Our warehouses move pallets with walk-behind stackers, and we can't staff the night shift. We need an autonomous stacker forklift robot that fetches, carries and stacks pallets without a driver.

1. Volume is 300 a year. Build cost should stay under €20,000 each.
2. It carries 1,400 kg with the load's centre 600 mm from the fork heel, and lifts it by 3,000 mm.
3. It handles pallets 1,200 mm long and 800 or 1,000 mm wide, open underneath and entered from the short end. The openings are 100 mm high. The centre block is 145 mm wide, and the outer blocks stand 600 mm apart.
4. It works below a mezzanine with 2,500 mm of headroom. There it must bring its forks to 1,400 mm without any part of the truck touching the ceiling.
5. It is at most 1,100 mm wide. It turns with a 1,000 x 1,200 mm pallet in an aisle of 2,600 mm, including 200 mm of clearance.
6. It weighs at most 950 kg empty, battery included, because it rides in our goods lift.
7. It drives at 1.5 m/s empty and at least 1 m/s laden. From its laden speed it brakes to a stop within 0.8 m. A full laden lift takes at most 35 s.
8. With the rated load centred at full height, it stands a sideways tilt of 3.5 %.
9. People walk in the same aisles, so safety follows ISO 3691-4.
10. Floors are level, dry, indoor concrete. It recharges itself in breaks, from empty to full within 2.5 hours.
11. It carries our standard 22-inch touch screen (24 V, VESA 100 mount, visible area 474 x 294 mm), with the centre 1,050 to 1,300 mm above the floor. An emergency stop is within reach.

**Design reasoning**

## What the load does to the truck

The payload weighs 13.73 kN. My weight budget is 740 kg, but the parts add up to an estimated 844 kg, so I calculate with 844. Laden, that is 2,244 kg, or 22.0 kN.

I measure x from the steering axis toward the fork tips. The fork heel is at 370, so the load's centre is at 970. The load rollers pivot at 1,060, which keeps the load 90 mm inside the wheelbase.

With the truck's own centre estimated at x 267, the nose end carries 13.73 x 90/1,060 + 8.28 x 793/1,060 = 7.4 kN. Each leg carries (22.0 - 7.4)/2 = 7.3 kN.

## Legs inside the forks, and a mast that stays low

| Choice | Options | Result |
|---|---|---|
| Balancing the load | Counterweight | The load would hang about 700 ahead of the front wheels. With the truck's centre 500 behind them it needs 1,400 x 700/500 = 1,960 kg. Loses. |
| | Legs outside the pallet | Two legs of 100 beside a 1,000 pallet make 1,200 wide. Loses. |
| | Legs under the forks | Chosen; the pallets are open underneath. |
| Mast | Plain two-stage | At a fork height of 1,400 its head has risen by 655, to about 2,690. Hits the ceiling. |
| | Two-stage with full free lift | Chosen; forks reach 1,590 before the mast moves. |
| Drive | Two driven wheels, no steering | They would drag the fixed load rollers sideways in a turn. Loses. |
| | One steered drive wheel | Chosen; at 90 degrees the truck turns about a point midway between the load rollers. |

Forks 180 wide at 390 centres leave 210 between them and measure 570 overall. That gives 32 beside the centre block and 15 beside each outer block. Lowered, their tops stand at 90.

Each fork is an 8 mm channel. Its leg, 114 wide and 60 deep, nests inside with 5 each side and 4 above. At the sill the leg's seam is 50 high: 7.3 kN x 745 mm/(114 x 50²/6) = 115 MPa.

## Two lifts from one pump

A middle cylinder of 55 bore and 750 stroke lifts the carriage by 1,500 over two leaf chains. Two plungers of 25 then lift the inner mast by another 1,500.

The chains halve the first cylinder's effective area to 1,188 mm²; the plungers have 982 mm². Laden, they need about 127 and 167 bar. Empty, it is about 11 and 27 bar. The carriage therefore always moves first, with no sequence valve. Relief is at 200 bar.

The carriage rollers stand 338 apart. The load pulls 674 ahead of the chains: 13.73 x 674/338 = 27.4 kN, or 13.7 kN per roller, against 69 kN static rating.

At full lift only 362 remains between the inner mast's foot rollers and the head rollers: 13.73 x 730/362 = 27.7 kN, or 13.8 kN each. The head rollers are rated at 50 kN. Acetal plugs take side thrust and are set by screws in the finished mast, so the rails' tracks need no machining after welding.

## Moving, steering and keeping grip

| Axis | Needed | Available |
|---|---|---|
| Traction | 2 % rolling resistance: 440 N x 0.115 m = 51 N m | 88 N m rated, 200 peak, through 24:1 |
| Steering, standing still | 0.6 x 6.0 kN x 19 mm = 68 N m | 230 N m rated, through 200:1 |
| Free lift | 15 kN with the carriage | 21.3 kN rated |
| Mast lift | 16.4 kN with carriage and inner mast | 17.6 kN rated |

The traction motor stands upright on the steering axis and turns with the wheel. A crossed roller bearing, 240 across, carries the unit. It sits in a milled drive plate that is screwed and pinned to the chassis, so no weld warps the seat.

Two castors steady the sides. Fixed castors could lift the drive wheel off an uneven floor, so each is sprung at 219 N/mm x 3 mm = 660 N, with 4 of travel up and 2 down. Six 1 mm shims under each shoe come out one by one as the drive tyre wears.

The brake gives 12 N m x 24/0.115 m = 2.5 kN at the tyre. Laden, that is 1.1 m/s², and 0.65 m from 1.2 m/s once the brake bites. The 0.15 m left allows a delay of 0.15/1.2 = 0.125 s. The delays of relay and brake have to be added up; if they take longer, the laden speed must come down toward 1 m/s.

## What 300 a year allows

An injection mould for the nose cover, assumed at €120,000 over 1,500 trucks, would add €80 to each cover. Vacuum forming needs only a cheap tool, and asks for walls that open toward it and for trimmed edges. Elsewhere the cost aim favours flat plate and bought units.

| Pieces | Material | Process |
|---|---|---|
| Bulkhead, sides, shelf, head plate | S355 | Laser-cut, tapped, welded |
| Sill, legs, heel bar | S355, 50 to 60 thick | Flame-cut, drilled, welded |
| Mast rails | Mast channel, S355 or better | Sawn, drilled, welded; tracks uncoated |
| Forks | S355, 8 thick | Laser-cut, folded, welded |
| Drive plate | S355 | Laser-cut, milled in one set-up |
| Ring gear, pinion | 42CrMo4 | Turned, hobbed, hardened |
| Motor seat, beacon base | Aluminium 6061-T6 | Turned, drilled |
| Nose cover, top cover, skirt | ABS | Vacuum-formed, routed |
| Screen housing, hood, panels | DC01 | Laser-cut, folded where needed |
| Mast guard | Clear PC | Routed |

Motors, gearboxes, cylinders, power pack, wheels, bearings, battery and sensors are bought.

## Energy, leads and eyes

The battery is lithium iron phosphate, 24 V and 180 Ah, at 58 kg. Lead-acid at 30 Wh/kg would weigh about 145 and leave only some 20 kg below the weight limit. It also charges too slowly.

The traction cores climb a fixed guard and twist on the steering axis. A spring reel keeps the forks' lead taut. One hose and two steel pipes carry the oil.

Two safety scanners look out through the skirt's slot and a third looks toward the forks. The navigation lidar stands on the mast head, above the rest of the truck while the mast is in.

## Building and servicing it

1. Weld and coat the chassis with the outer mast, then fit load rollers and castors.
2. Build inner mast, cylinders and carriage as one group and lower it in from above. Add the head rollers, then set plugs and pads.
3. Build drive and steering on their plate on the bench and lower them through the shelf.
4. Fit electrics, motors, power pack and battery. Pressure-test the unions, then close the bay with its guard.
5. Add covers, screen and beacon.

For a wheel change the nose cover and skirt come off and the drive steers square, so that the wheel nuts face a hatch in the guard.

## Check against the brief

| Need | Verdict |
|---|---|
| 1 Cost | Not costed; all parts and labour have to be priced against your €20,000 before release. One drive unit, plate parts and formed covers serve it; two more safety scanners work against it. |
| 2 Load and lift | Lift met: 1,500 + 1,500. Strength missed: an estimated 250 MPa at the cable holes in the heel bar. That leaves only 335/250 = 1.3 to yield, where fork arms are proved at 3; the cable holes must move to the bar's middle, between the forks, where it carries little. How the leads get from there into the forks has to be worked out, and the strength of bar and forks be worked out again and tested. |
| 3 Pallets | Met: 10 above the forks, at least 15 beside them. |
| 4 Headroom | Met: 2,226 high, with forks up to 1,590. |
| 5 Width, aisle | Width met: 989 over the bumper. The aisle is met by geometry: 1,390 + 714 + 200 = 2,304. The controller also wants 500 free beside the flanks before it steers over 30 degrees, so the turn is to be tested. |
| 6 Weight | Estimated 844 kg, to be weighed. My own budget of 740 is missed. |
| 7 Speed, braking, lifting | Speed met nose first: 1.5 m/s at 3,000 rpm, and 1.2 laden. Missed forks first, where the safety relay allows only 0.6. Is that enough for you if all longer trips run nose first? Braking (0.65 m plus the delay) and lift time (about 27 s) to be tested. |
| 8 Tilt | To be tested: estimated 3.9 %, but only 2.7 % with the load 50 off centre. Your 3.5 % is for a centred load, so goods must be stacked centrally on their pallets. |
| 9 Safety | Missed until the blind areas below are closed; then to be tested. |
| 10 Charging | 180 Ah/100 A = 1.8 h; the taper at the end is to be tested. Contacts in its side let the truck dock by itself; the 100 A charger they need isn't in the model and has to be chosen. |
| 11 Screen, stop | Screen met: VESA 100, centre at 1,187. Stop buttons met: the one at the nose is out of reach from the fork end, so another sits on each side of the screen housing, beside the mast and 1,000 above the floor. All three are in series. |

There are three more weak spots:

- **Blind areas:** No scanner sees the flanks behind the skirt's slot. Reduced speed, lamps and sounder lower that risk but don't remove it. Each flank needs a safety scanner, at extra cost. Their places and fields have to be worked out, and so do their inputs, as the safety relay has none left. The fork-side scanner is masked between about 30 and 120 of lift, and by a pallet carried low. Forks first and in turns, the safety relay therefore lets the truck drive only with the forks less than 10 up, too low to carry a pallet, or more than 250 up. There a pallet's underside is at 90 + 250 - 100 = 240, and the scanner's window ends at 167.
- **Track wear:** Contact pressure on the track bars is an estimated 820 MPa at full lift. Their S355 starts to yield under a roller at about 1.8 x 355 = 640, so they must be of a harder, weldable steel, and wear needs an endurance test.
- **Castor travel:** The short travel ties the truck to level floors.

The model that follows doesn't yet have the new lead route, the harder track bars or the flank scanners. All three hold up its release, because people walk beside the truck and its raised load. Only the forks-first speed can wait for your answer.

design.py (build123d, millimetres) builds the pieces and their assembly, and ends with product, the parts list, where each made piece names the folder of its shop programs. Its other words: bodies: what moves as one, the first standing still; joins: how the copies of a body hold; joints: a tree, each at 0 in the pose drawn; stops: copies that meet at the end of a range; couples: gears, screws, belts and cables; rolls: how it runs on the floor; springs: their two ends; cables: drawn only; order: each copy with the way it comes from, and how far; show: about six seconds of the product at work; along: threaded on before the wire is fixed; carries: the load of its use; yearly: how many are made in a year; spec: the ratings, loads, sizes and flows of such a product; drives: what moves each axis; tools: tool points with their payload. Part 1 of 5:

FILE: design.py
"""Driverless pallet stacker: 1,400 kg at 600 mm, 3,000 mm of lift on a two-stage mast with full free lift."""
import math
from functools import cache
from itertools import accumulate

from build123d import *

# x runs toward the fork tips; the origin lies on the floor under the steering axis.

SIDES = (-1, 1)
PITCH = {3: 0.5, 4: 0.7, 5: 0.8, 6: 1, 8: 1.25, 10: 1.5, 12: 1.75}  # metric coarse threads
CLINCH_HOLE = 6.4  # for an M5 clinch nut

# Wheels
WHEELBASE, LEG_Y = 1060, 195  # the load's centre lies 90 inside the rockers
WHEEL_D, WHEEL_W = 230, 75
STUD_PCD, STUDS = 95, 5
CASTOR_X, CASTOR_Y, CASTOR_H = 70, 269, 155
CASTOR_D, CASTOR_W, CASTOR_TRAIL = 115, 55, 35
CASTOR_HOLES, SHOE_T, CASTOR_BUMP, CASTOR_DROOP = (80, 90), 10, 4, 2  # a castor stands solid before a leg lifts
CASTOR_SHIMS, SHIM_T = 6, 1  # they set the gap to the stop; one comes out for each 1 that the drive tyre wears
STEM_D, GUIDE_D, GUIDE_L, BUSH, BUSH_TIGHT = 30, 45, 105, (30, 34, 20), 0.04
SPRING_D, SPRING_WIRE, SPRING_COILS, SPRING_FREE, SPRING_L = 72, 11, 3, 83, 80  # 219 N/mm: 660 N, and 220 to 1,530 over the travel
SHOE_Z = CASTOR_H + CASTOR_SHIMS * SHIM_T
SHOE_TOP = SHOE_Z + SHOE_T
GUIDE_Z = SHOE_TOP + CASTOR_BUMP
LOAD_D, LOAD_W, TANDEM = 80, 54, 104  # load rollers
PIVOT_Z, ROCKER_T, ROCKER_GAP, ROCKER_STOP, ROCKER_SWING = 50, 8, 58, 26, 7.7
LOAD_BEARING = (20, 47, 14)  # 6204, sealed
LOAD_COLLAR = 24  # between a roller's bearings

# Chassis
HALF, SIDE_T = 400, 8
SIDE_ARCH, ARCH_SLOPE = [(200, 857), (60, 851, 150)], 0.4  # the sides' arched upper edge, and its fall toward the nose
FLOOR_Z, FLOOR_T = 30, 10
BULK_X, BULK_T = 188, 12
SHELF_Z, SHELF_T = 346, 15
LEG_Z, LEG_T, LEG_W, LEG_END = 18, 60, 114, WHEELBASE + 138
SILL_Z, SILL_T, SILL_END, SILL_HALF, SILL_SCREW_X = 25, 50, 315, 315, 256
BUMPER_NOSE, BUMPER_HALF, BUMPER_END = -330, 494.5, 145
BUMPER_CORNER, BUMPER_BOW, BUMPER_SWEEP = 270, 900, 12  # radii, and the half angle of the bowed front
STRIP_W, STRIP_H, BUMPER_RAIL_T = 30, 38, 4
VENTS, VENT_AT, VENT_STEP = 5, (48, 368), (25, 10)
EARTH_AT, GLAND_AT = (24, 72), (170, 72)
CHARGE_AT, CHARGE_HOLES = (105, 300), 120
LUG_X, LUG_H, LUG_HOLE, LUG_T, LUG_PAD, SLEEVE_HOLE = -36, 64, 52, 6, 1.3, 13  # cover lugs
BACK_X, INSIDE, FLOOR_TOP, SHELF_TOP, SILL_TOP = BULK_X + BULK_T, HALF - SIDE_T, FLOOR_Z + FLOOR_T, SHELF_Z + SHELF_T, SILL_Z + SILL_T

# Covers. A row is (z at the nose, x of the nose, half width, rise toward the mast); a crease ends each band.
WALL, FULLNESS, WIDEST_X, TOP_RISE, HEM_RISE = 3, 3, 55, 0.05, 0.4
NOSE_ROWS = (((200, -163, 403, 0), (288, -163, 403, HEM_RISE)), ((302, -157, 403.5, HEM_RISE),), ((341, -157, 403.5, 0.33),),
             ((356, -163, 403, 0.33),), ((480, -159, 402, 0.2), (660, -144, 401, 0.1), (868, -116, 399, 0)),
             ((892, -108, 392, 0.025), (908, -94, 378, TOP_RISE), (915, -70, 356, TOP_RISE)))
SKIRT_ROWS = (((0, -232, 402, 0), (186, -228, 402, 0)), ((218, -202, 402.5, 0), (248, -168, 404, 0)),
              ((272, -158, 404.5, 0),), ((380, -158, 404.5, TOP_RISE),))
HEM_CORNER, EDGE_LEAN, SEAM_X = (-17, 338), 3, 30  # the white cover's lower corner, its edge's lean, its seam on top
DECK_Z, DECK_T, GASKET, LEDGE_Z, STEP_X = 918.5, 2, 1, 891, 126
SCOOP_AT, SCOOP_LEAN, PANEL_LEAN, PANEL_UP, PANEL_T = (-106, 0, 803), 8, 31, 54, 2
BUTTON_STEP, BUTTON_HOLE = 50, 22.3  # IEC 60947-5-1 panel holes
RESET_AT, PILOT_AT, PANEL_SEAL = (84, 895), (110, 894), 1.2
LIGHT_Y, LIGHT_Z, LENS_L, LENS_W, LENS_T, LENS_PROUD, LENS_PLAY = 318, 668, 180, 30, 16, 2, 0.2
LIGHT_BOARD, LIGHT_HOLES, BOARD_T = (104, 20), 92, 1.6
DECK_SCREWS = [(x, s * y) for x, y in ((-8, 190), (100, 270)) for s in SIDES]
SPEAKER_AT, SPEAKER_D, SPEAKER_HOLES = (76, -180), 90, 52
BEAM_X, CARRIER_T = 14, 6

# Drive and steering
MODULE, RING_TEETH, PINION_TEETH, BACKLASH = 3, 90, 18, 0.15
GEAR_Z, GEAR_W, PINION_W, PINION_H = 311, 24, 26, 31
SLEW_Z, SLEW_BORE, SLEW_OD, SLEW_W = 338, 115, 240, 28
SLEW_INNER_PCD, SLEW_OUTER_PCD, SLEW_SCREWS = 139, 217, 12
SEAT_H, SEAT_D, NECK_D = 48, 184, 80
MOTOR_PILOT, MOTOR_PCD, MOTOR_L = 110, 165, 180
BRAKE_PCD, BRAKE_L, ENCODER_HOLES = 112, 57.4, 68
LAYSHAFT_Y, HELICAL_RATIO, BEVEL_RATIO, PLANET_RATIO = 75, 4, 6, 40
STEER_ANGLE, PLANET_PILOT, PLANET_PCD, PLANET_L = 255, 80, 100, 90
SERVO_PILOT, SERVO_PCD, SERVO_SHAFT = 50, 70, 14  # 60 mm servo flange
HOME_R, HOME_ANGLE = 128, 164
STEER_LIMIT, STOP_R, STOP_T = 95, (94, 117), 25  # the steering's end stop
PEG_D, PEG_L, PEG_OUT, PEG_Z = 16, 40, 13, 399
DRIVE_PLATE_T, DRIVE_OPENING = 20, 292
DRIVE_SCREWS, DRIVE_PINS = [(-118, 112), (118, 112), (120, -110), (-112, -203)], [(-122, -125), (129, 91)]
DRIVE_TOP = SHELF_TOP + DRIVE_PLATE_T
SEAT_Z = SLEW_Z + SLEW_W
MOTOR_Z = SEAT_Z + SEAT_H
SHIELD_X, SHIELD_HALF, SHIELD_WING, SHIELD_TOP = 75, 41, (47, 69), 660  # the guard between turret and electrics
STANDOFF_H, STANDOFF_R, STANDOFF_ANGLES = 35, 106, (-72, -45, 45, 72)
ARM_Z, ARM_HALF, ARM_HOLE, CLEAT_Z, CLEAT_HOLES = 770, 35, 54, 692, 58  # its arm leads the motor's cores down the steering axis
CORE_D, CORE_STEP, CLEAT_T = 10, 18, 14  # 35 mm2
COLLAR_Z = DRIVE_TOP + STOP_T + STANDOFF_H

# Mast; carriage and ram are sized with the forks down, and stand LIFT and LIFT / 2 higher
LIFT, FREE_LIFT, MAST_LIFT = 880, 1500, 1500
MAST_X, MAST_HALF, MAST_TOP = 260, 300, 2015
RAIL_D, RAIL_W, RAIL_T = 110, 45, 12
INNER_HALF, INNER_Z, INNER_TOP, TIE_X, TIE_T, TOP_TIE_T = 250, 85, 2003, 215, 12, 20
SPINE_W, SPINE_Z, FOOT_Z, FOOT_T, ANCHOR_Z, ANCHOR_T = 80, 350, 192, 25, 900, 20
FOOT_ROLLER_Z, HEAD_ROLLER_Z, CARRIAGE_ROLLERS = 120, 1982, (120, 458)  # at the inner mast's foot, the outer mast's head and on the carriage
ROLLER_BORE, ROLLER_D, ROLLER_W = 45, 85, 32  # NUTR 45, with 1 of play in the rails
HEAD_BORE, HEAD_ROLLER_D, HEAD_ROLLER_W, HEAD_SHIM = 30, 62, 29, 1  # NUTR 30
TRACK_X, TRACK_BAR, TRACK_Z = 236, (15, 35), 440  # the face that the head rollers run on, on the inner rails' backs
AXLE_HOLE, AXLE_COLLAR, PLUG_H = 40, 1.5, 2.5
GUIDE_PLAY = 0.4  # at each plug and pad, as set where the rails are narrowest
HEAD_PAD_AT, HEAD_PAD_T, HEAD_PAD_HOLES = (184, 217), 8, 18
TANG, TANG_PLAY, BARREL_BUSH = 20, 0.5, (10.2, 26)  # the mast cylinders float at both upper fixings, so that they guide nothing
PAD_Y, BULK_PADS, TRAY_PADS = 276, (420, 820), (980, 1380)
PANE_HALF, PANE_T, PANE_HOLE, PANE_PAD_T, PANE_PADS = 295, 4, 7, 6, (1568, 1700, 1905)
GREASE_Z = 342
EAR_T, HEAD_Z, HEAD_T = 10, 1935, 25
MAIN_X, MAIN_Y, MAIN_LUG_X = 240, 152, 185
FREE_X, FREE_BORE, FREE_OD, FREE_ROD = 256, 55, 65, 35
CHAIN_R, CHAIN_Y, SHEAVE_Z, SHEAVE_BORE, SHEAVE_W, YOKE_D = 40, 64, 1190, 40, 28, 60
CHEEK_Y, CHEEK_T, CHAIN_LUG_Z, REST_Z = 200, 20, 230, 320
HEEL_X, HEEL_T, HEEL_TOP = 370, 50, 150
CARRIAGE_X, PLATE_T, CARRIAGE_HALF = 340, 20, 345
SCAN_HALF, SCAN_Z = 115, (122, 178)  # the fork-side scanner's window in the carriage
FORK_L, FORK_W, FORK_H, FORK_T, FORK_TOP, FORK_BEND = 1150, 180, 60, 8, 90, 18
FORK_TAPER, TIP_W, FORK_BAR, TIP_SENSOR_X, TIP_HOLES = 150, 70, (20, 35, 800), 1122, 20
LEAD_TUBE, TUBE_AT, TUBE_RUNS, TUBE_BEND, HEEL_WAY = (15, 2), (125, 72.6), (930, 100), (30, 45), (7, 30)  # the tip sensors' cable way
WIRE_AT, REEL_AT, WIRE_HOLES = (264, -76), (267, 64), 76  # height encoder and cable reel
PALLET_SENSOR_AT, JUNCTION_AT, JUNCTION_HOLES = (-58, 100), (133, 250), 76  # on the carriage
PORT_Z, FEED_Y = 97, -112  # the mast cylinders' ports, and the pipe down to the free lift
RAIL_BACK, RAIL_FRONT, HEAD_TOP = MAST_X - RAIL_D / 2, MAST_X + RAIL_D / 2, HEAD_Z + HEAD_T
HEAD_ROLLER_X = TRACK_X + GUIDE_PLAY + HEAD_ROLLER_D / 2

# Screen housing
HOUSE_X, HOUSE_HALF, HOUSE_TOP, HOUSE_R, SHEET = 141, 302.3, 1497, 45, 2
SCREEN_Z, SCREEN_W, SCREEN_H, VESA = 1187, 474, 294, 100  # 22 inch, VESA 100
BEZEL_W, BEZEL_Z = 580, (972, 1397)
BEZEL_SCREWS = [(-135, 1381), (135, 1381), (0, 988)]
HOUSE_SCREW_X, HOUSE_SCREWS = 170, (1338, 1388)
LAMP_Z, LAMP_HOLES = 1266, 84
MAST_STOP_Z, MAST_STOP_HOLES, MAST_STOP_H = 1000, 62, 32  # stop buttons beside the mast, for whoever stands at the forks
CONDUIT_AT, CONDUIT_TOP = (176, -236), 1720
TRAY_PAD_T = 10  # keeps the screen's screws out of the inner mast's way
TRAY_X = RAIL_BACK - TRAY_PAD_T

# Head
BRACKET_T, HOOD_HALF, HOOD_TOP, HOOD_HOLE = 4, 100, 2077, (95, 1990)
BRACKET_SCREWS = [(x, s * y) for x, y in ((112, 262), (140, 130)) for s in SIDES]
HEAD_WAY = (176, -250)  # cable way
BEACON_X, BEACON_D, BASE_D, BASE_H, TUBE_H, CAP_H = 58, 130, 118, 54, 122, 22
POST, BASE_HOLES, BEACON_WAY, DOME_PCD, DOME_H = 30, 106, 30, 78, 64
SOUNDER_X, SOUNDER_HOLES = 33, 40
RIM_H, RIM_SCREWS, STAY_W, STAY_T = 14, (0, 110, 250), 40, 4
CAP_SCREWS, CAP_SEAM, BEACON_VENT = (140, 180, 220), (1.6, 0.8), (10, 71)  # angles; width and depth; diameter and height
POST_PINS, POST_PIN = [(-9, -9), (-9, 9)], (6, 12)  # they clock the navigation lidar
BASE_Z = HEAD_TOP + BRACKET_T
TUBE_Z = BASE_Z + BASE_H
CAP_Z = TUBE_Z + TUBE_H

# Equipment under the covers
LIDARS, LIDAR_HOLES = [(-174, -160), (-174, 160), (272, 0)], 66
BATTERY, BATTERY_Y, BATTERY_HOLES = (215, 248, 440), 254, 140
PACK_Y, PACK_Z, PACK_HOLES = -296, 590, (156, 40)
PANEL_SPAN, PLATE_AL = (-198, 124, 384, 880), 6  # electrical plate
PLATE_SCREWS = [(-92, 563), (-186, 858), (112, 563), (112, 858)]
UNITS = {  # y, z, width, height, depth
    "pump drive": (-138, 470, 110, 160, 52), "branches": (-37, 470, 80, 160, 34), "traction drive": (64, 470, 110, 160, 52),
    "steering drive": (-160, 614, 72, 116, 34), "contactor 2": (-92, 614, 56, 74, 55), "contactor 1": (-32, 614, 56, 74, 55),
    "fuse": (26, 614, 48, 84, 30), "charge contactor": (86, 614, 56, 74, 55),
    "controller": (-112, 740, 170, 124, 40), "safety relay": (20, 740, 88, 124, 58), "switch": (96, 740, 56, 124, 28),
    "converter": (-62, 842, 116, 70, 36)}
OUTPUT_AT, OUTPUT_BOARD, OUTPUT_HOLES, SPACER_H = (52, 842), (100, 64), (90, 54), 8
SHELF_WAY, SHELF_WAY_D, BULK_WAY, MAST_SWITCH_AT = (80, -190), 64, (-88, 97), (-120, 135)
DUCT_Y, DUCT_Z, DUCT_L, DUCT_H, DUCT_D, DUCT_HOLES = 25, 300, 310, 60, 25, 250
LOOM_CLIP, LEAD_CLIPS = (-88, 215), ((192, 215), (269, 72))
PLATE_CLIPS, HEEL_CLIP = [(30, 272, 90), (-85, 272, 90), (-TUBE_AT[0], 220, 0)], (-TUBE_AT[0], 136, 0)  # y, z, turn on the carriage

CUT = Mode.SUBTRACT
ON_FLOOR = (Align.CENTER, Align.CENTER, Align.MIN)


# ---------------------------------------------------------------- Patterns and features

def polar(r, angle):
    return r * math.cos(math.radians(angle)), r * math.sin(math.radians(angle))


def circle_of(pcd, count, start=0, at=(0, 0)):
    return [(at[0] + x, at[1] + y) for x, y in (polar(pcd / 2, start + 360 * k / count) for k in range(count))]


def four(dx, dy, at=(0, 0)):
    return [(at[0] + a * dx / 2, at[1] + b * dy / 2) for a in SIDES for b in SIDES]


def two(dx, dy, at=(0, 0)):
    return [(at[0] + s * dx / 2, at[1] + s * dy / 2) for s in SIDES]


def about_x(points):
    """An outline from its half on +y."""
    return [(x, -y, *r) for x, y, *r in points] + points[::-1]


def about_y(points):
    """An outline from its half on +x."""
    return points + [(-x, y, *r) for x, y, *r in points[::-1]]


def outline(points, plane=Plane.XY):
    """A closed sketch; a third number rounds that corner."""
    with BuildSketch(plane, mode=Mode.PRIVATE) as sketch:
        turn = sum(a[0] * b[1] - a[1] * b[0] for a, b in zip(points, points[1:] + points[:1]))
        Polygon(*[p[:2] for p in (points if turn > 0 else points[::-1])], align=None)
        for x, y, r in (p for p in points if len(p) == 3):
            fillet(sketch.vertices().sort_by_distance((x, y, 0))[0], r)
    return sketch.sketch


def turned(profile, mode=Mode.ADD):
    """Revolves (radius, z) points about Z."""
    revolve(outline(profile, Plane.XZ), Axis.Z, mode=mode)


def block(x0, x1, y0, y1, z0, z1, r=0, mode=Mode.ADD):
    corners = [(x, y, r) if r else (x, y) for x, y in ((x0, y0), (x1, y0), (x1, y1), (x0, y1))]
    extrude(outline(corners, Plane.XY.offset(z0)), z1 - z0, mode=mode)


def rod(d, z0, z1, spots=((0, 0),), plane=Plane.XY, mode=Mode.ADD):
    with Locations(*[plane.location * Pos(x, y, z0) for x, y in spots]):
        Cylinder(d / 2, z1 - z0, align=ON_FLOOR, mode=mode)


def holes(d, z0, z1, spots=((0, 0),), plane=Plane.XY):
    rod(d, z0, z1, spots, plane, CUT)


def blind_taps(d, depth, plane, spots=((0, 0),)):
    """Tapped holes into the face on that plane, drilled three pitches deeper."""
    holes(d, -depth, 0, spots, plane)
    holes(d - PITCH[d], -depth - 3 * PITCH[d], 0, spots, plane)


def dowel_holes(d, depth, plane, spots=((0, 0),)):
    """Reamed holes into the face on that plane; they end in the drill's point."""
    holes(d, -depth, 0, spots, plane)
    with Locations(*[plane.location * Pos(x, y, -depth) * Rot(180, 0, 0) for x, y in spots]):
        Cone(d / 2, 0, 0.3 * d, align=ON_FLOOR, mode=CUT)


def underside(z):
    return Plane((0, 0, z), (1, 0, 0), (0, 0, -1))


def folded(points, t, r, plane):
    """The section of a sheet folded to a U; points run anticlockwise round its outside."""
    a, b, c, d = map(Vector, points)
    u, v, w = (Vector(0, 0, 1).cross(run).normalized() for run in (b - a, c - b, d - c))
    mitre = t / (1 + u.dot(v))
    corners = [(a,), (b, r + t), (c, r + t), (d,), (d + w * t,), (c + (v + w) * mitre, r), (b + (u + v) * mitre, r), (a + u * t,)]
    return outline([(p.X, p.Y, *radius) for p, *radius in corners], plane)


def gear_outline(teeth):
    """Involute teeth, 20 degrees, the first on +x."""
    r, pressure = MODULE * teeth / 2, math.radians(20)
    base, root, tip = r * math.cos(pressure), r - 1.25 * MODULE, r + MODULE
    radii = [max(base, root) + (tip - max(base, root)) * k / 4 for k in range(5)]
    rolls = [math.acos(base / q) for q in radii]
    halves = [math.degrees((math.pi * MODULE / 2 - BACKLASH) / (2 * r) + math.tan(pressure) - pressure - math.tan(a) + a) for a in rolls]
    with BuildSketch(mode=Mode.PRIVATE) as sketch:
        edges = []
        for k in range(teeth):
            mid = 360 * k / teeth
            up, down = ([Vector(polar(q, mid + s * h)) for q, h in zip(radii, halves)] for s in SIDES)
            edges += [Edge.make_spline(up), Edge.make_three_point_arc(up[-1], polar(tip, mid), down[-1]), Edge.make_spline(down[::-1]),
                      Edge.make_line(polar(root, mid + halves[0]), polar(root, mid + 360 / teeth - halves[0]))]
            if base > root:
                edges += [Edge.make_line(polar(root, mid - halves[0]), up[0]), Edge.make_line(down[0], polar(root, mid + halves[0]))]
        add(Face(Wire(edges)))
    return sketch.sketch


# ---------------------------------------------------------------- Skin

@cache
def skin(bands, wall=0):
    """The body lofted through its rows; with wall, the room inside it."""
    grid, count = [], 25
    for z, nose, half, rise in sum(bands, ()):
        rays = [polar(1, 180 * k / (count - 1) - 90) for k in range(count)]
        plan = [(c / q, s / q) for c, s in rays for q in [(abs(c) ** FULLNESS + abs(s) ** FULLNESS) ** (1 / FULLNESS)]]
        grid.append([Vector(WIDEST_X - (WIDEST_X - nose) * c, half * s, z + rise * (WIDEST_X - nose) * (1 - c)) for c, s in plan])
    wires = []
    for i, row in enumerate(grid):
        points = []
        for k, p in enumerate(row):
            along = row[min(k + 1, count - 1)] - row[max(k - 1, 0)]
            below = along.cross(p - grid[i - 1][k] if i else Vector(0, 0, 1)).normalized()
            above = (along.cross(grid[i + 1][k] - p) if row is not grid[-1] else Vector(TOP_RISE, 0, -1)).normalized()
            points.append(p + ((below + above) / (1 + below.dot(above)) if i else below) * wall)
        wires.append(Wire([Edge.make_spline(points, parameters=list(range(count))), Edge.make_line(points[-1], points[0])]))
    ends = list(accumulate(map(len, bands)))
    faces = [face for a, b in zip([1, *ends], ends) for face in Shell.make_loft(wires[a - 1:b]).faces()]
    return Solid(Shell([*faces, Face(wires[0]), Face(wires[-1])]))


def leaning(angle):
    """A plane through the scoop's knee that faces the nose, leant back; its y points up."""
    out, up = polar(1, angle)
    return Plane(SCOOP_AT, (0, -1, 0), (-out, 0, up))


def is_ridge(body, edge):
    a, b = (face.normal_at(edge @ 0.5) for face in body.faces() if any(map(edge.is_same, face.edges())))
    return a.get_angle(b) > 10 and not body.is_inside(edge @ 0.5 + (a - b).normalized())


@cache
def nose_body(wall=0):
    """The white cover's body, with the scoop and the slope for the controls."""
    with BuildPart(mode=Mode.PRIVATE) as body:
        add(skin(NOSE_ROWS, wall))
        for lean, width, low, r in ((SCOOP_LEAN, 170, -225, 55), (PANEL_LEAN, 250, -60, 10)):
            for out, grow in ((-wall, 0.38 * wall), (70 - wall, 80 + 0.38 * wall)):
                with BuildSketch(leaning(lean).offset(out)):
                    with Locations((0, (low + 220) / 2)):
                        RectangleRounded(width + 2 * grow, 220 - low + 2 * grow, r + grow)
            loft(ruled=True, mode=CUT)
        fillet([e for e in body.edges() if (e @ 0.5 - SCOOP_AT).length < 250 and (e @ 0.5).X < 0 and is_ridge(body.solid(), e)], 9 - wall)
    return body.part


@cache
def top_room():
    """The room under the top cover: bevelled shoulders, and a ledge for the screen housing."""
    with BuildPart(mode=Mode.PRIVATE) as room:
        section = outline(about_y([(399, 810), (395.5, 870, 20), (379, 908, 12), (357, DECK_Z - WALL, 20)]), Plane.YZ)
        extrude(section, 215, dir=Vector(1, 0, TOP_RISE).normalized())
        step = outline([(STEP_X + 4, LEDGE_Z - WALL, 6), (230, LEDGE_Z - WALL), (230, 950), (STEP_X - 10, 950)], Plane.XZ)
        extrude(step, 450, both=True, mode=CUT)
        fillet([e for e in room.edges(Select.NEW) if e.center().X < 210], 3)
    return room.part


@cache
def top_body():
    return top_room().solid().offset_3d([], WALL)


def on_skin(body, start, way, upright=False):
    """The tangent plane where a ray meets a body: z out of it, x up along it."""
    point, normal = min(body.find_intersection_points(Axis(start, way)), key=lambda hit: (hit[0] - Vector(start)).length)
    normal = Vector(normal.X, normal.Y, 0 if upright else normal.Z).normalized()
    return Plane(point, Vector(0, 0, 1) - normal * normal.Z, normal)


DECK = Plane((0, 0, DECK_Z), (1, 0, TOP_RISE), (-TOP_RISE, 0, 1))
CONTROLS = Plane(leaning(PANEL_LEAN).location * Pos(0, PANEL_UP))
BUTTONS = [(k * BUTTON_STEP, 0) for k in (-1, 0, 1)]
LIGHTS = [on_skin(skin(NOSE_ROWS), (-500, s * LIGHT_Y, LIGHT_Z), (1, 0, 0)) for s in SIDES]
RESET, PILOT = (on_skin(top_body(), (x, -500, z), (0, 1, 0)) for x, z in (RESET_AT, PILOT_AT))
LOW_FIXINGS, HIGH_FIXINGS, NOSE_FIXINGS = (
    [on_skin(skin(rows), (LUG_X, s * 500, z), (0, -s, 0), upright=True) for s in SIDES]
    for rows, z in ((SKIRT_ROWS, FLOOR_TOP + LUG_HOLE), (SKIRT_ROWS, SHELF_Z - LUG_HOLE), (NOSE_ROWS, SHELF_TOP + LUG_HOLE)))
HEM = Plane((HEM_CORNER[0], 0, HEM_CORNER[1]), (0, 1, 0), (HEM_RISE, 0, -1))  # the white cover's lower edge
FLANKS = [Plane(HEM.origin + (0, s * HALF, 0), (polar(1, EDGE_LEAN)[1], 0, polar(1, EDGE_LEAN)[0]), (0, s, 0)) for s in SIDES]  # x runs up its edges
EDGE_L, EDGE_RISE, SKIRT_GAP = 495, 28, 1.5
SLOT_Z, SLOT_W, SLOT_H, SLOT_R = 120, 670, 62, 16  # the obstacle lidars see 95 degrees to each side through this slot
STEER_AT = polar(MODULE * (RING_TEETH + PINION_TEETH) / 2, STEER_ANGLE)
HOME_AT = polar(HOME_R, HOME_ANGLE)
TURRET_SCREWS, MOTOR_SCREWS = circle_of(SLEW_INNER_PCD, SLEW_SCREWS, 15), circle_of(MOTOR_PCD, 4, 30)


def side_notch(side):
    return [(-80, 0, 8), (EDGE_L, 0, 8), (EDGE_L + EDGE_RISE, side * 60, 8), (-80, side * 60, 8)]


def on_arch(x):
    """The point of the sides' upper edge at x, on its fall toward the nose."""
    return x, SIDE_ARCH[1][1] - ARCH_SLOPE * (SIDE_ARCH[1][0] - x)


def under_arch():
    """What the top cover leaves free for the sides, with a seam of 1."""
    return [(x, z + 1, *r) for x, z, *r in [(BACK_X + 20, 800, 8), (BACK_X + 20, SIDE_ARCH[0][1] + 1, 8), SIDE_ARCH[1], (*on_arch(10), 8), (10, 800, 8)]]


def make_nose_cover():
    with BuildPart() as cover:
        add(nose_body())
        add(nose_body(WALL), mode=CUT)
        block(SEAM_X, 200, -500, 500, 0, 1000, mode=CUT)
        with BuildSketch(HEM):
            Rectangle(1000, 800)
        extrude(amount=300, mode=CUT)
        extrude(outline(side_notch(1), FLANKS[1]), 900, both=True, mode=CUT)
        for plane in LIGHTS:
            with BuildSketch(plane):
                SlotOverall(LENS_L + LENS_PLAY, LENS_W + LENS_PLAY)
            extrude(amount=12, both=True, mode=CUT)
        holes(22.5, -8, 2, BUTTONS, CONTROLS)
        holes(6.6, -8, 2, DECK_SCREWS[:2], DECK)
        for plane in NOSE_FIXINGS:
            holes(SLEEVE_HOLE, -8, 2, plane=plane)
    return cover.part


def make_skirt():
    with BuildPart() as skirt:
        add(skin(SKIRT_ROWS))
        add(skin(SKIRT_ROWS, WALL), mode=CUT)
        block(-300, HEM_CORNER[0], -500, 500, FLOOR_TOP + 1, 400, mode=Mode.INTERSECT)
        with BuildSketch(HEM.offset(SKIRT_GAP)):
            Rectangle(1000, 800)
        extrude(amount=-300, mode=CUT)
        with BuildSketch(Plane.YZ):
            with Locations((0, SLOT_Z)):
                RectangleRounded(SLOT_W, SLOT_H, SLOT_R)
        extrude(amount=-300, mode=CUT)
        for plane in LOW_FIXINGS + HIGH_FIXINGS:
            holes(SLEEVE_HOLE, -8, 2, plane=plane)
    return skirt.part


LEDGE_WAYS = two(0, 300, (168, 0))  # cable ways into the screen housing


def make_top_cover():
    with BuildPart() as cover:
        add(top_body())
        add(top_room(), mode=CUT)
        block(SEAM_X + 2, BACK_X, -500, 500, on_arch(SEAM_X)[1], 1000, mode=Mode.INTERSECT)
        extrude(outline(under_arch(), Plane.XZ), 500, both=True, mode=CUT)
        holes(22.5, -8, 2, plane=RESET)
        holes(8.2, -8, 2, plane=PILOT)
        holes(6.6, -8, 2, DECK_SCREWS[2:] + four(SPEAKER_HOLES, SPEAKER_HOLES, SPEAKER_AT), DECK)
        holes(25, -8, 2, [SPEAKER_AT], DECK)
        holes(25, LEDGE_Z - 8, LEDGE_Z + 2, LEDGE_WAYS)
    return cover.part


def make_deck(t=DECK_T, back=HOUSE_X - 1):
    with BuildPart() as deck:
        extrude(outline(about_x([(-32, 130, 400), (-20, 250, 60), (30, 305, 60), (back, 305, 4)])), t)
        holes(5.5, 0, DECK_T, DECK_SCREWS)
        holes(4.5, 0, DECK_T, four(SPEAKER_HOLES, SPEAKER_HOLES, SPEAKER_AT))
        holes(12, 0, DECK_T, [SPEAKER_AT])
    return deck.part


def make_deck_gasket():
    return make_deck(GASKET, STEP_X - 6)


def make_control_panel():
    with BuildPart() as panel:
        block(-82, 82, -45, 45, 0, PANEL_T, r=6)
        holes(BUTTON_HOLE, 0, PANEL_T, BUTTONS)
    return panel.part


LENS_ROOM, LENS_TAPS = (80, 8), 8  # channel over the lamps


def make_light_lens():
    with BuildPart() as lens:
        with BuildSketch():
            SlotOverall(LENS_L, LENS_W)
        extrude(amount=LENS_T)
        block(-LENS_ROOM[0] / 2, LENS_ROOM[0] / 2, -LENS_W, LENS_W, 0, LENS_ROOM[1], mode=CUT)
        blind_taps(3, LENS_TAPS, underside(0), two(LIGHT_HOLES, 0))
    return lens.part


# ---------------------------------------------------------------- Chassis

def bumper_plan(inset, end=BUMPER_END):
    """What the bumper encloses, drawn in by inset: a bowed front, short flats, round corners and straight sides."""
    hub, way = Vector(BUMPER_NOSE + BUMPER_BOW, 0), Vector(polar(1, 180 - BUMPER_SWEEP))
    centre = hub + way * (BUMPER_BOW - BUMPER_CORNER)
    centre += Vector(way.Y, -way.X) * ((BUMPER_HALF - BUMPER_CORNER - centre.Y) / -way.X)
    r = BUMPER_CORNER - inset
    left = [hub + way * (BUMPER_BOW - inset), centre + way * r, centre + Vector(polar(r, 135)), centre + Vector(0, r), Vector(end, centre.Y + r)]
    right = [Vector(p.X, -p.Y) for p in left]
    with BuildSketch(mode=Mode.PRIVATE) as plan:
        with BuildLine():
            ThreePointArc(left[0], (BUMPER_NOSE + inset, 0), right[0])
            for side in (right, left):
                Line(*side[:2])
                ThreePointArc(*side[1:4])
                Line(*side[3:])
            Line(right[4], left[4])
        make_face()
    return plan.sketch


def make_bumper_strip():
    with BuildPart() as strip:
        extrude(bumper_plan(0), STRIP_H)
        fillet([e for e in strip.edges().filter_by(Plane.XY) if e.center().X < BUMPER_END - 1], 15)
        extrude(bumper_plan(STRIP_W), STRIP_H, mode=CUT)
    return strip.part


def make_bumper_rail():
    with BuildPart() as rail:
        extrude(bumper_plan(STRIP_W), STRIP_H)
        extrude(bumper_plan(STRIP_W + BUMPER_RAIL_T), STRIP_H, mode=CUT)
    return rail.part


def make_floor_plate():
    with BuildPart() as floor:
        extrude(bumper_plan(STRIP_W + BUMPER_RAIL_T), FLOOR_T)
        extrude(outline(about_x([(BUMPER_END, BUMPER_HALF - STRIP_W - BUMPER_RAIL_T), (BULK_X, HALF + 15)])), FLOOR_T)
        holes(300, 0, FLOOR_T)  # the drive swings in here
        holes(214, 0, FLOOR_T, two(0, 2 * CASTOR_Y, (CASTOR_X, 0)))
        holes(5, 0, FLOOR_T, [p for at in LIDARS[:2] for p in two(LIDAR_HOLES, LIDAR_HOLES, at)])
    return floor.part


GUARD_X, GUARD_T, GUARD_END, GUARD_TOP = -151, 3, (-62, 222), SHELF_Z - 2
GUARD_WAY, HATCH_SCREWS = (255, 300), two(146, 0, (0, WHEEL_D / 2))
GUARD_SCREWS = [(245, FLOOR_TOP + LUG_HOLE), (320, SHELF_Z - LUG_HOLE)]  # into a lug on the floor and one under the shelf


def make_drive_guard():  # keeps a hand in the lidars' slot from wheel and gears; it unscrews with its cheeks, for the oil unions and the mast switch
    with BuildPart() as guard:
        extrude(folded(about_x([GUARD_END, (GUARD_X, 90)])[::-1], GUARD_T, GUARD_T, Plane.XY.offset(FLOOR_TOP)), GUARD_TOP - FLOOR_TOP)
        holes(124, GUARD_X, 0, [(0, WHEEL_D / 2)], Plane.YZ)  # steered square, the wheel shows its nuts here
        holes(CLINCH_HOLE, GUARD_X, 0, HATCH_SCREWS, Plane.YZ)
    return guard.part


def make_guard_cheek():
    with BuildPart() as cheek:
        extrude(outline([(GUARD_END[1], FLOOR_TOP), (384, FLOOR_TOP), (384, 190), (372, 260), (372, GUARD_TOP, 4), (GUARD_END[1], GUARD_TOP)]), GUARD_T)
        holes(7.5, 0, GUARD_T, GUARD_SCREWS)
        holes(18, 0, GUARD_T, [GUARD_WAY])
    return cheek.part


def make_wheel_hatch():
    with BuildPart() as hatch:
        block(-83, 83, WHEEL_D / 2 - 70, WHEEL_D / 2 + 70, 0, SHEET, r=20)
        holes(5.5, 0, SHEET, HATCH_SCREWS)
    return hatch.part


BATTERY_FOOT_X, BATTERY_LUG_Z = BULK_X - BATTERY[0] - 14, SHELF_TOP + BATTERY[2] + 20
CLIP_REACH = 15  # from a P-clip's bundle to its screw
CLIPS = [(*LOOM_CLIP, 180)] + [(s * y, z, turn) for s in SIDES for (y, z), turn in zip(LEAD_CLIPS, (90 - 90 * s, 90))]  # y, z, turn
DUCT_SCREWS = two(DUCT_HOLES, 0, (DUCT_Y, DUCT_Z))


def clip_screws(clips):
    return [(y - dy, z + dz) for y, z, turn in clips for dy, dz in [polar(CLIP_REACH, turn)]]


def make_bulkhead():
    with BuildPart() as bulkhead:
        extrude(outline(about_y([(INSIDE, FLOOR_Z), (INSIDE, 868), (INSIDE - 10, LEDGE_Z - WALL - 1)])), BULK_T)
        holes(30, 0, BULK_T, [BULK_WAY])
        holes(40, 0, BULK_T, two(2 * MAIN_Y, 0, (0, PORT_Z)))  # room for a socket on the port extensions
        holes(12, 0, BULK_T, [MAST_SWITCH_AT])
        holes(8, 0, BULK_T, four(*PACK_HOLES, (PACK_Y, PACK_Z)) + two(BATTERY_HOLES, 0, (BATTERY_Y, BATTERY_LUG_Z)))
        holes(6, 0, BULK_T, PLATE_SCREWS)
        holes(5, 0, BULK_T, DUCT_SCREWS + clip_screws(CLIPS))
    return bulkhead.part


def make_near_side():
    x, z = HEM_CORNER[0] + 1, HEM_CORNER[1]
    with BuildPart() as side:
        lean = polar(EDGE_L, EDGE_LEAN)[1]
        extrude(outline([(x, FLOOR_TOP), (BACK_X, FLOOR_TOP), *SIDE_ARCH, (*on_arch(x + lean), 8), (x, z)]), SIDE_T)
        with BuildSketch():
            with Locations(*[Vector(VENT_AT) + Vector(VENT_STEP) * k for k in range(VENTS)]):
                SlotOverall(48, 9, rotation=62)
        extrude(amount=SIDE_T, mode=CUT)
        holes(6, 0, SIDE_T, [EARTH_AT])
        holes(12, 0, SIDE_T, [GLAND_AT])
    return side.part


def make_far_side():
    with BuildPart() as side:
        add(make_near_side())
        holes(6, 0, SIDE_T, two(CHARGE_HOLES, 0, CHARGE_AT))  # charging contacts
        holes(30, 0, SIDE_T, [CHARGE_AT])
    return side.part


BATTERY_FEET, PLANET_SCREWS = two(0, BATTERY_HOLES, (BATTERY_FOOT_X, BATTERY_Y)), circle_of(PLANET_PCD, 4, STEER_ANGLE + 45, STEER_AT)
REGISTER_D, REGISTER_H, LEAD_IN = SLEW_OD + 0.05, SEAT_Z - SHELF_TOP, 0.5
OUTER_SCREWS = circle_of(SLEW_OUTER_PCD, SLEW_SCREWS, -60)
STOP_SCREWS, STANDOFFS = OUTER_SCREWS[:5], [polar(STANDOFF_R, angle) for angle in STANDOFF_ANGLES]


def make_drive_shelf():  # the drive is lowered through it
    with BuildPart() as shelf:
        extrude(outline(about_x([(-100, 90), (-140, 90, 8), (-140, 165, 60), (-110, 290, 60), (-70, 365, 40), (-46, 384), (-26, INSIDE), (BULK_X, INSIDE)])), SHELF_T)
        holes(DRIVE_OPENING, 0, SHELF_T)
        holes(PLANET_PILOT + 12, 0, SHELF_T, [STEER_AT])
        holes(12, 0, SHELF_T, DRIVE_SCREWS)
        holes(10, 0, SHELF_T, DRIVE_PINS)
        holes(8, 0, SHELF_T, BATTERY_FEET)
        holes(SHELF_WAY_D, 0, SHELF_T, [SHELF_WAY])
        holes(50, 0, SHELF_T, two(0, 2 * CASTOR_Y, (CASTOR_X, 0)))  # the castors' washers and screws go in here
    return shelf.part


def make_drive_plate():  # carries the slewing bearing and the steering gear; screwed in, so that no weld warps their seats
    r = REGISTER_D / 2
    with BuildPart() as plate:
        extrude(outline([(-140, 128, 12), (140, 128, 12), (140, -128, 12), (22, -145, 15), (10, -220, 12), (-130, -220, 12), (-140, -160, 40)]), DRIVE_PLATE_T)
        holes(SEAT_D + 4, 0, DRIVE_PLATE_T)
        turned([(0, 0), (r + LEAD_IN, 0), (r, LEAD_IN), (r, REGISTER_H), (0, REGISTER_H)], CUT)
        holes(PLANET_PILOT, 0, DRIVE_PLATE_T, [STEER_AT])
        holes(9, 0, DRIVE_PLATE_T, OUTER_SCREWS)
        holes(6, 0, DRIVE_PLATE_T, PLANET_SCREWS)
        holes(12, 0, DRIVE_PLATE_T, [HOME_AT])
        holes(13.5, 0, DRIVE_PLATE_T, DRIVE_SCREWS)
        holes(10.5, 0, DRIVE_PLATE_T, DRIVE_PINS)
    return plate.part


def make_castor_bracket():
    with BuildPart() as bracket:
        extrude(outline([(0, 226, 20), (BULK_X, 226), (BULK_X, INSIDE - 15), (BULK_X - 15, INSIDE), (0, INSIDE)]), BULK_T)
        holes(GUIDE_D + 0.4, 0, BULK_T, [(CASTOR_X, CASTOR_Y)])
    return bracket.part


def make_castor_guide(stock=0):  # an H7 seat for ISO 3547 bushes, bored once it is welded into its bracket
    r, rim = BUSH[1] / 2, GUIDE_D / 2
    with BuildPart() as guide:
        turned([(r + 0.8, 0), (rim, 0), (rim, GUIDE_L), (r + 0.8, GUIDE_L), (r - stock, GUIDE_L - 0.8 - stock), (r - stock, 0.8 + stock)])
    return guide.part


def make_castor_shoe():  # its end stands 1 off the bulkhead, which keeps it from turning
    with BuildPart() as shoe:
        block(-55, BULK_X - CASTOR_X - 1, -60, 60, 0, SHOE_T, r=4)
        holes(8, 0, SHOE_T, four(*CASTOR_HOLES))
        holes(25, 0, SHOE_T)
    return shoe.part


def make_castor_shim():
    with BuildPart() as shim:
        block(-55, 55, -60, 60, 0, SHIM_T, r=10)
        holes(9, 0, SHIM_T, four(*CASTOR_HOLES))
    return shim.part


STEM_L, STEM_TAP = CASTOR_BUMP + GUIDE_L + CASTOR_DROOP, 25


def make_castor_stem():
    r = STEM_D / 2 - 0.025
    with BuildPart() as stem:
        turned([(0, -7), (11.4, -7), (12.4, -6), (12.4, 0), (r, 0), (r, STEM_L - 1), (r - 1, STEM_L), (0, STEM_L)])
        blind_taps(12, STEM_TAP, Plane.XY.offset(STEM_L))
    return stem.part


def make_castor_spring():  # gives just enough for the drive wheel to keep its grip on an uneven floor
    with BuildPart() as spring:
        rod(SPRING_D, 0, SPRING_L)
        holes(SPRING_D - 2 * SPRING_WIRE, 0, SPRING_L)
    return spring.part


def make_cover_lug():
    with BuildPart() as lug:
        extrude(outline(about_x([(-LUG_HOLE, 10), (LUG_H - LUG_HOLE, 10, 6)])), LUG_T)
        holes(6, 0, LUG_T)
    return lug.part


def make_deck_beam():
    top = DECK_Z + TOP_RISE * BEAM_X - WALL - CARRIER_T
    with BuildPart() as beam:
        extrude(outline(about_y([(325, 868, 30), (365, 815), (INSIDE, 815), (INSIDE, 840), (325, top)])), CARRIER_T)
    return beam.part


def make_deck_carrier():
    with BuildPart() as carrier:
        block(-22, 114, -325, 325, 0, CARRIER_T, r=30)
        block(36, 96, -120, 230, 0, CARRIER_T, r=15, mode=CUT)
        holes(5, 0, CARRIER_T, DECK_SCREWS)
        holes(4, 0, CARRIER_T, four(SPEAKER_HOLES, SPEAKER_HOLES, SPEAKER_AT))
        holes(18, 0, CARRIER_T, [SPEAKER_AT])
    return carrier.part


def make_sill():
    with BuildPart() as sill:
        block(BACK_X, SILL_END, -SILL_HALF, SILL_HALF, 0, SILL_T)
        holes(16.5, 0, SILL_T, two(0, 2 * MAIN_Y, (MAIN_X, 0)))  # cylinder feet
        blind_taps(5, 12, Plane.XY.offset(SILL_T), two(LIDAR_HOLES, LIDAR_HOLES, LIDARS[2]) + two(WIRE_HOLES, 0, WIRE_AT) + two(WIRE_HOLES, 0, REEL_AT))
        for s in SIDES:  # for lashing eyes; a screw closes each
            blind_taps(10, 18, Plane(facing(s, SILL_SCREW_X, s * SILL_HALF, SILL_T / 2)))
    return sill.part


PIN_SCREW_Y, PIN_GROOVE = LEG_W / 2 - 10, (15, 7, 0.5)  # the groove's floor, width and corner radius


def make_leg():
    with BuildPart() as leg:
        extrude(outline(about_x([(SILL_END, LEG_W / 2), (LEG_END, LEG_W / 2, 35)])), LEG_T)
        half = ROCKER_GAP / 2 + ROCKER_T + 1
        block(WHEELBASE - 105, WHEELBASE + 105, -half, half, 0, LEG_T, r=12, mode=CUT)  # roller window
        holes(20, -LEG_W, LEG_W, [(WHEELBASE, PIVOT_Z - LEG_Z)], Plane.XZ)
        holes(8, 0, LEG_W, [(WHEELBASE + ROCKER_STOP, PIVOT_Z - LEG_Z)], Plane.XZ)
        holes(6, PIVOT_Z - LEG_Z, LEG_T, [(WHEELBASE, PIN_SCREW_Y)])
    return leg.part


def make_rocker_plate():
    drop = LOAD_D / 2 - PIVOT_Z
    with BuildPart() as plate:
        extrude(outline(about_y([(TANDEM / 2 + 20, drop - 18, 14), (TANDEM / 2 + 20, drop + 18, 14), (25, 22, 30)])), ROCKER_T)
        holes(20, 0, ROCKER_T)
        holes(16, 0, ROCKER_T, two(TANDEM, 0, (0, drop)))
        holes(15, 0, ROCKER_T, [(ROCKER_STOP, 0)])  # the stop screw plays in here, clear over steps of 14
    return plate.part


def make_rocker_pin():  # the set screw stands in a groove, whichever end goes in first
    floor, width, corner = PIN_GROOVE
    with BuildPart() as pin:
        rod(19.95, -LEG_W / 2, LEG_W / 2)
        chamfer(pin.edges().filter_by(GeomType.CIRCLE), 1)
        for z in (-PIN_SCREW_Y, PIN_SCREW_Y):
            low, high = z - width / 2, z + width / 2
            turned([(floor, low), (floor, high), (floor / 2, high, corner), (floor / 2, low, corner)], CUT)
    return pin.part


def make_load_axle():
    end, shoulder, collar = ROCKER_GAP / 2 + ROCKER_T, ROCKER_GAP / 2, LOAD_COLLAR / 2
    half = [(12.5, collar), (10.005, collar), (10.005, shoulder - 0.5), (9.5, shoulder), (8.025, shoulder), (8.025, end - 0.5), (7.5, end), (0, end)]
    with BuildPart() as axle:
        turned(half + [(r, -z) for r, z in half[::-1]])  # k5 under the bearings, 0.05 tight in the plates
    return axle.part


# ---------------------------------------------------------------- Mast

def channel(length):
    """Mast section: its back on y = 0, open toward +y."""
    d, t = RAIL_D / 2, RAIL_T
    extrude(outline(about_y([(d, 0), (d, RAIL_W), (d - t, RAIL_W), (d - t, t)])), length)


def make_outer_rail(side=-1):  # the far one is the near one's mirror image
    x, z = side * (MAST_X - HEAD_ROLLER_X), HEAD_ROLLER_Z - SILL_TOP
    with BuildPart() as rail:
        channel(MAST_TOP - SILL_TOP)
        holes(10, -RAIL_T, 0, [(0, GREASE_Z - SILL_TOP)], Plane.XZ)  # the track is greased through here
        holes(HEAD_BORE, -RAIL_T, 0, [(x, z)], Plane.XZ)  # for the head axle and its set screw
        holes(6, z, MAST_TOP, [(x, RAIL_T / 2)])
    return rail.part


def make_inner_rail():
    with BuildPart() as rail:
        channel(INNER_TOP - INNER_Z)
        holes(AXLE_HOLE, -RAIL_T, 0, [(0, FOOT_ROLLER_Z - INNER_Z)], Plane.XZ)
    return rail.part


def make_track_bar():  # the load leans it on the head roller
    with BuildPart() as bar:
        Box(*TRACK_BAR, INNER_TOP - TRACK_Z, align=ON_FLOOR)
    return bar.part


def make_mast_pad(t=RAIL_BACK - BACK_X):
    with BuildPart() as pad:
        block(-16, 16, -45, 45, 0, t, r=4)
    return pad.part


def make_tray_pad():
    with BuildPart() as pad:
        add(make_mast_pad(TRAY_PAD_T))
        holes(6, 0, TRAY_PAD_T)
    return pad.part


def make_pane_pad():
    with BuildPart() as pad:
        block(-16, 16, -20, 20, 0, PANE_PAD_T, r=4)
        holes(5, 0, PANE_PAD_T)
    return pad.part


PANE_SCREWS, PANE_Z = [(s * PAD_Y, z) for z in PANE_PADS for s in SIDES], (HOUSE_TOP + 2, HEAD_Z - 2)


def make_mast_guard():  # a clear pane that keeps hands from the inner mast's ties
    with BuildPart() as pane:
        block(-PANE_HALF, PANE_HALF, *PANE_Z, 0, PANE_T, r=6)
        holes(PANE_HOLE, 0, PANE_T, PANE_SCREWS)  # room to expand
    return pane.part


def make_head_ear():
    with BuildPart() as ear:
        extrude(outline([(RAIL_FRONT, MAST_TOP), (112, MAST_TOP - 3, 10), (90, 2002, 6), (90, 1942, 6), (132, 1940, 20), (150, 1922, 20), (178, 1912, 60), (246, 1860, 30), (RAIL_FRONT, 1860)]), EAR_T)
        holes(HEAD_BORE, 0, EAR_T, [(HEAD_ROLLER_X, HEAD_ROLLER_Z)])
    return ear.part


HEAD_PADS = two(0, 2 * HEAD_PAD_AT[1], (HEAD_PAD_AT[0], 0))
PAD_SCREWS = [p for at in HEAD_PADS for p in two(0, HEAD_PAD_HOLES, at)]


def make_head_plate():  # braces the outer mast against side sway; its ends reach the rails' backs
    inner = MAST_HALF - RAIL_W
    with BuildPart() as plate:
        extrude(outline(about_x([(98, MAST_HALF), (RAIL_BACK, MAST_HALF), (RAIL_BACK, inner), (BACK_X, inner, 4)])), HEAD_T)
        holes(6, 0, HEAD_T, BRACKET_SCREWS + PAD_SCREWS)
        holes(10, 0, HEAD_T, two(0, 2 * MAIN_Y, (MAIN_LUG_X, 0)))
        holes(20, 0, HEAD_T, [HEAD_WAY])
    return plate.part

def make_head_pad():  # keeps the empty inner mast from rocking back off the head rollers; set in its slots
    with BuildPart() as pad:
        block(-14, RAIL_BACK - GUIDE_PLAY - HEAD_PAD_AT[0], -18, 18, 0, HEAD_PAD_T, r=2)
        with BuildSketch():
            with Locations(*two(0, HEAD_PAD_HOLES)):
                SlotOverall(11, 6.6)
        extrude(amount=HEAD_PAD_T, mode=CUT)
    return pad.part


def make_top_tie():
    half = TANG / 2 + TANG_PLAY
    with BuildPart() as tie:
        block(TIE_X - TIE_T, RAIL_FRONT, -INNER_HALF, INNER_HALF, 0, TOP_TIE_T)
        for s in SIDES:
            block(MAIN_X - half, MAIN_X + half, s * MAIN_Y - half, s * MAIN_Y + half, 0, TOP_TIE_T, r=2, mode=CUT)
    return tie.part


RESTS = two(2 * CHEEK_Y - CHEEK_T, 0, (0, REST_Z))  # the lowered carriage rests on two screw heads


def make_bottom_tie():
    with BuildPart() as tie:
        block(RAIL_W - INNER_HALF, INNER_HALF - RAIL_W, 120, SPINE_Z, 0, TIE_T)
        holes(10, 0, TIE_T, RESTS)
    return tie.part


def make_spine():
    with BuildPart() as spine:
        block(-TIE_T / 2, TIE_T / 2, -SPINE_W / 2, SPINE_W / 2, 0, INNER_TOP - SPINE_Z)
    return spine.part


def make_cylinder_foot():
    with BuildPart() as foot:
        extrude(outline(about_x([(TIE_X, 100), (TIE_X + 10, 100), (FREE_X + 34, 28, 10)])), FOOT_T)
        holes(16.5, 0, FOOT_T, [(FREE_X, 0)])
    return foot.part


STRAP_Y, STRAP_X = 40, 22  # the strap's screws
CRADLE_D = FREE_OD + 0.4


def make_anchor_plate():  # holds the chains' dead ends, cradles the free lift's barrel and steadies its pipe
    back, notch = TIE_X - TIE_T, SPINE_W / 2 + 0.2
    with BuildPart() as plate:
        extrude(outline([(TIE_X, notch), (back, notch), (back, 82, 6), (234, 82, 10), (FREE_X, 48), (FREE_X, FEED_Y - 15, 8), (224, FEED_Y - 15, 8),
                         (back, -82, 10), (back, -notch), (TIE_X, -notch)]), ANCHOR_T)
        holes(CRADLE_D, 0, ANCHOR_T, [(FREE_X, 0)])
        holes(13, 0, ANCHOR_T, two(0, 2 * CHAIN_Y, (FREE_X - CHAIN_R, 0)))
        holes(16, 0, ANCHOR_T, [(MAIN_X, FEED_Y)])
        block(MAIN_X, FREE_X, FEED_Y - 6.25, FEED_Y + 6.25, 0, ANCHOR_T, mode=CUT)  # the pipe goes in sideways
        blind_taps(6, 12, Plane.YZ.offset(FREE_X), two(2 * STRAP_Y, 0, (0, ANCHOR_T / 2)))
    return plate.part


def make_barrel_strap():
    with BuildPart() as strap:
        extrude(outline(about_x([(0, STRAP_Y + 6), (STRAP_X, STRAP_Y + 6), (STRAP_X, STRAP_Y - 6), (44, 18, 12)])), ANCHOR_T)
        holes(CRADLE_D, 0, ANCHOR_T)
        holes(6.6, 0, STRAP_X, two(2 * STRAP_Y, 0, (0, ANCHOR_T / 2)), Plane.YZ)
    return strap.part


PLUG_D, PLUG_L, COLLAR_D, AXLE_BEVEL = 20, 10, 54, 8
DISC_T, PLUG_SETTING, PLUG_SCREW = 3, 2, (12, 16)  # a screw behind each plug sets it in the finished mast, within 2 either way, and a second one locks it
RAIL_GAP = MAST_HALF - RAIL_T - INNER_HALF  # from an inner rail's back to the outer web, and from a cheek to the inner web
PLUG_FACE = RAIL_GAP - GUIDE_PLAY
PLUG_Z = PLUG_FACE - PLUG_H
AXLE_L, PLUG_FLOOR = PLUG_Z - PLUG_SETTING, PLUG_Z - PLUG_L - DISC_T - PLUG_SETTING


def make_stub_axle():  # its bevel takes a weld 8 deep all round, from behind
    r, spigot, collar, back = ROLLER_BORE / 2 + 0.008, AXLE_HOLE / 2 - 0.1, COLLAR_D / 2, 0.5 - RAIL_T
    with BuildPart() as axle:
        turned([(0, back), (spigot - AXLE_BEVEL, back), (spigot, back + AXLE_BEVEL), (spigot, 0), (collar, 0), (collar, AXLE_COLLAR), (r, AXLE_COLLAR),
                (r, AXLE_L - 0.4), (r - 0.4, AXLE_L), (0, AXLE_L)])
        holes(PLUG_D, PLUG_FLOOR, AXLE_L)
        holes(PLUG_SCREW[0], back, PLUG_FLOOR)
    return axle.part


def make_thrust_plug():  # its head can sink into the roller's bore
    r, rim = PLUG_D / 2 + 0.04, ROLLER_BORE / 2 - 0.5
    with BuildPart() as plug:
        turned([(0, -PLUG_L), (r - 0.5, -PLUG_L), (r, 0.5 - PLUG_L), (r, 0), (rim, 0), (rim, PLUG_H - 0.5), (rim - 0.5, PLUG_H), (0, PLUG_H)])
    return plug.part


def make_plug_disc():  # spreads the set screw's push over the plastic
    with BuildPart() as disc:
        rod(PLUG_D - 0.5, -DISC_T, 0)
    return disc.part


HEAD_GRIP, HEAD_GROOVE, HEAD_PLUG_L = EAR_T + RAIL_T, (28.6, 1.6), 12  # DIN 471, 30
HEAD_CLIP_Z, HEAD_PLUG_Z = HEAD_GRIP + HEAD_SHIM + HEAD_ROLLER_W, HEAD_GRIP + PLUG_FACE - HEAD_PLUG_L
HEAD_AXLE_L, HEAD_FLOOR, HEAD_SPOT = HEAD_CLIP_Z + 4, HEAD_PLUG_Z - DISC_T - PLUG_SETTING, (6.2, 9.5)


def make_head_axle():  # goes in from outside once the inner mast is in; its y points up
    r, groove, slot = HEAD_BORE / 2 - 0.025, HEAD_GROOVE[0] / 2, HEAD_CLIP_Z + HEAD_GROOVE[1]
    with BuildPart() as axle:
        turned([(0, 0), (r - 0.5, 0), (r, 0.5), (r, HEAD_CLIP_Z), (groove, HEAD_CLIP_Z), (groove, slot), (r, slot), (r, HEAD_AXLE_L - 0.5), (r - 0.5, HEAD_AXLE_L), (0, HEAD_AXLE_L)])
        holes(PLUG_D, HEAD_FLOOR, HEAD_AXLE_L)
        holes(PLUG_SCREW[0], 0, HEAD_FLOOR)
        holes(HEAD_SPOT[0], -HEAD_BORE, -HEAD_SPOT[1], [(0, EAR_T + RAIL_T / 2)], Plane.XZ)  # the set screw stands in here
    return axle.part


def make_head_plug():
    r = PLUG_D / 2 + 0.04
    with BuildPart() as plug:
        turned([(0, 0), (r - 0.5, 0), (r, 0.5), (r, HEAD_PLUG_L - 0.5), (r - 0.5, HEAD_PLUG_L), (0, HEAD_PLUG_L)])
    return plug.part


YOKE_STEP, YOKE_GROOVE = 5, (37.5, 1.85)  # DIN 471, 40
YOKE_SOCKET, YOKE_SINK = 18, 20  # from its axis to the ram's end and to the screw's head
SHEAVE_Y, CLIP_Y = CHAIN_Y - SHEAVE_W / 2, CHAIN_Y + SHEAVE_W / 2


def make_sheave_yoke():  # one shaft for both sheaves; its y points up
    r, groove, slot, end = SHEAVE_BORE / 2 + 0.008, YOKE_GROOVE[0] / 2, CLIP_Y + YOKE_GROOVE[1], CLIP_Y + 7
    half = [(YOKE_D / 2, SHEAVE_Y - YOKE_STEP), (25, SHEAVE_Y - YOKE_STEP), (25, SHEAVE_Y), (r, SHEAVE_Y), (r, CLIP_Y), (groove, CLIP_Y), (groove, slot), (r, slot),
            (r, end - 1), (r - 1, end), (0, end)]
    with BuildPart() as yoke:
        turned(half + [(r, -z) for r, z in half[::-1]])
        holes(FREE_ROD + 1, YOKE_SOCKET, YOKE_D, plane=Plane.XZ)
        holes(18, -YOKE_D, -YOKE_SINK, plane=Plane.XZ)
        holes(11, -YOKE_D, YOKE_D, plane=Plane.XZ)
    return yoke.part


# ---------------------------------------------------------------- Carriage and forks

HEEL_WAYS = [Plane(Pos(s * TUBE_AT[0], TUBE_AT[1], HEEL_T) * Rot(HEEL_WAY[1] - 180, 0, 0)) for s in SIDES]  # from the lead tubes up over the sill


def make_heel_bar():  # takes the forks' moment round the legs' notches to the cheeks
    low, top, gap = FORK_TOP - FORK_H, FORK_TOP - FORK_T, FORK_W / 2 - FORK_T - FORK_BAR[0]
    notch = [(LEG_Y - gap, low), (LEG_Y - gap, top, 10), (LEG_Y + gap, top, 10), (LEG_Y + gap, low)]
    with BuildPart() as bar:
        extrude(outline(about_y(notch + [(CARRIAGE_HALF, low, 10), (CARRIAGE_HALF, HEEL_TOP), (SCAN_HALF, HEEL_TOP), (SCAN_HALF, SCAN_Z[0], 12)])), HEEL_T)
        holes(12, 0, HEEL_T, [PALLET_SENSOR_AT])
        for way in HEEL_WAYS:
            holes(HEEL_WAY[0], -10, 2 * HEEL_T, plane=way)
        blind_taps(5, 12, underside(0), [(y, -z) for y, z in clip_screws([HEEL_CLIP])])
    return bar.part


def make_carriage_plate():
    w, neck = CARRIAGE_HALF, 216
    with BuildPart() as plate:
        extrude(outline(about_y([(SCAN_HALF, SCAN_Z[1], 12), (SCAN_HALF, HEEL_TOP), (w, HEEL_TOP), (w, 210, 20), (275, 270, 20), (neck, 270, 20), (neck, 545, 30)])), PLATE_T)
        block(-140, 140, 310, 480, 0, PLATE_T, r=30, mode=CUT)
        blind_taps(5, 12, underside(0), [(y, -z) for y, z in two(0, JUNCTION_HOLES, JUNCTION_AT) + clip_screws(PLATE_CLIPS)])
    return plate.part
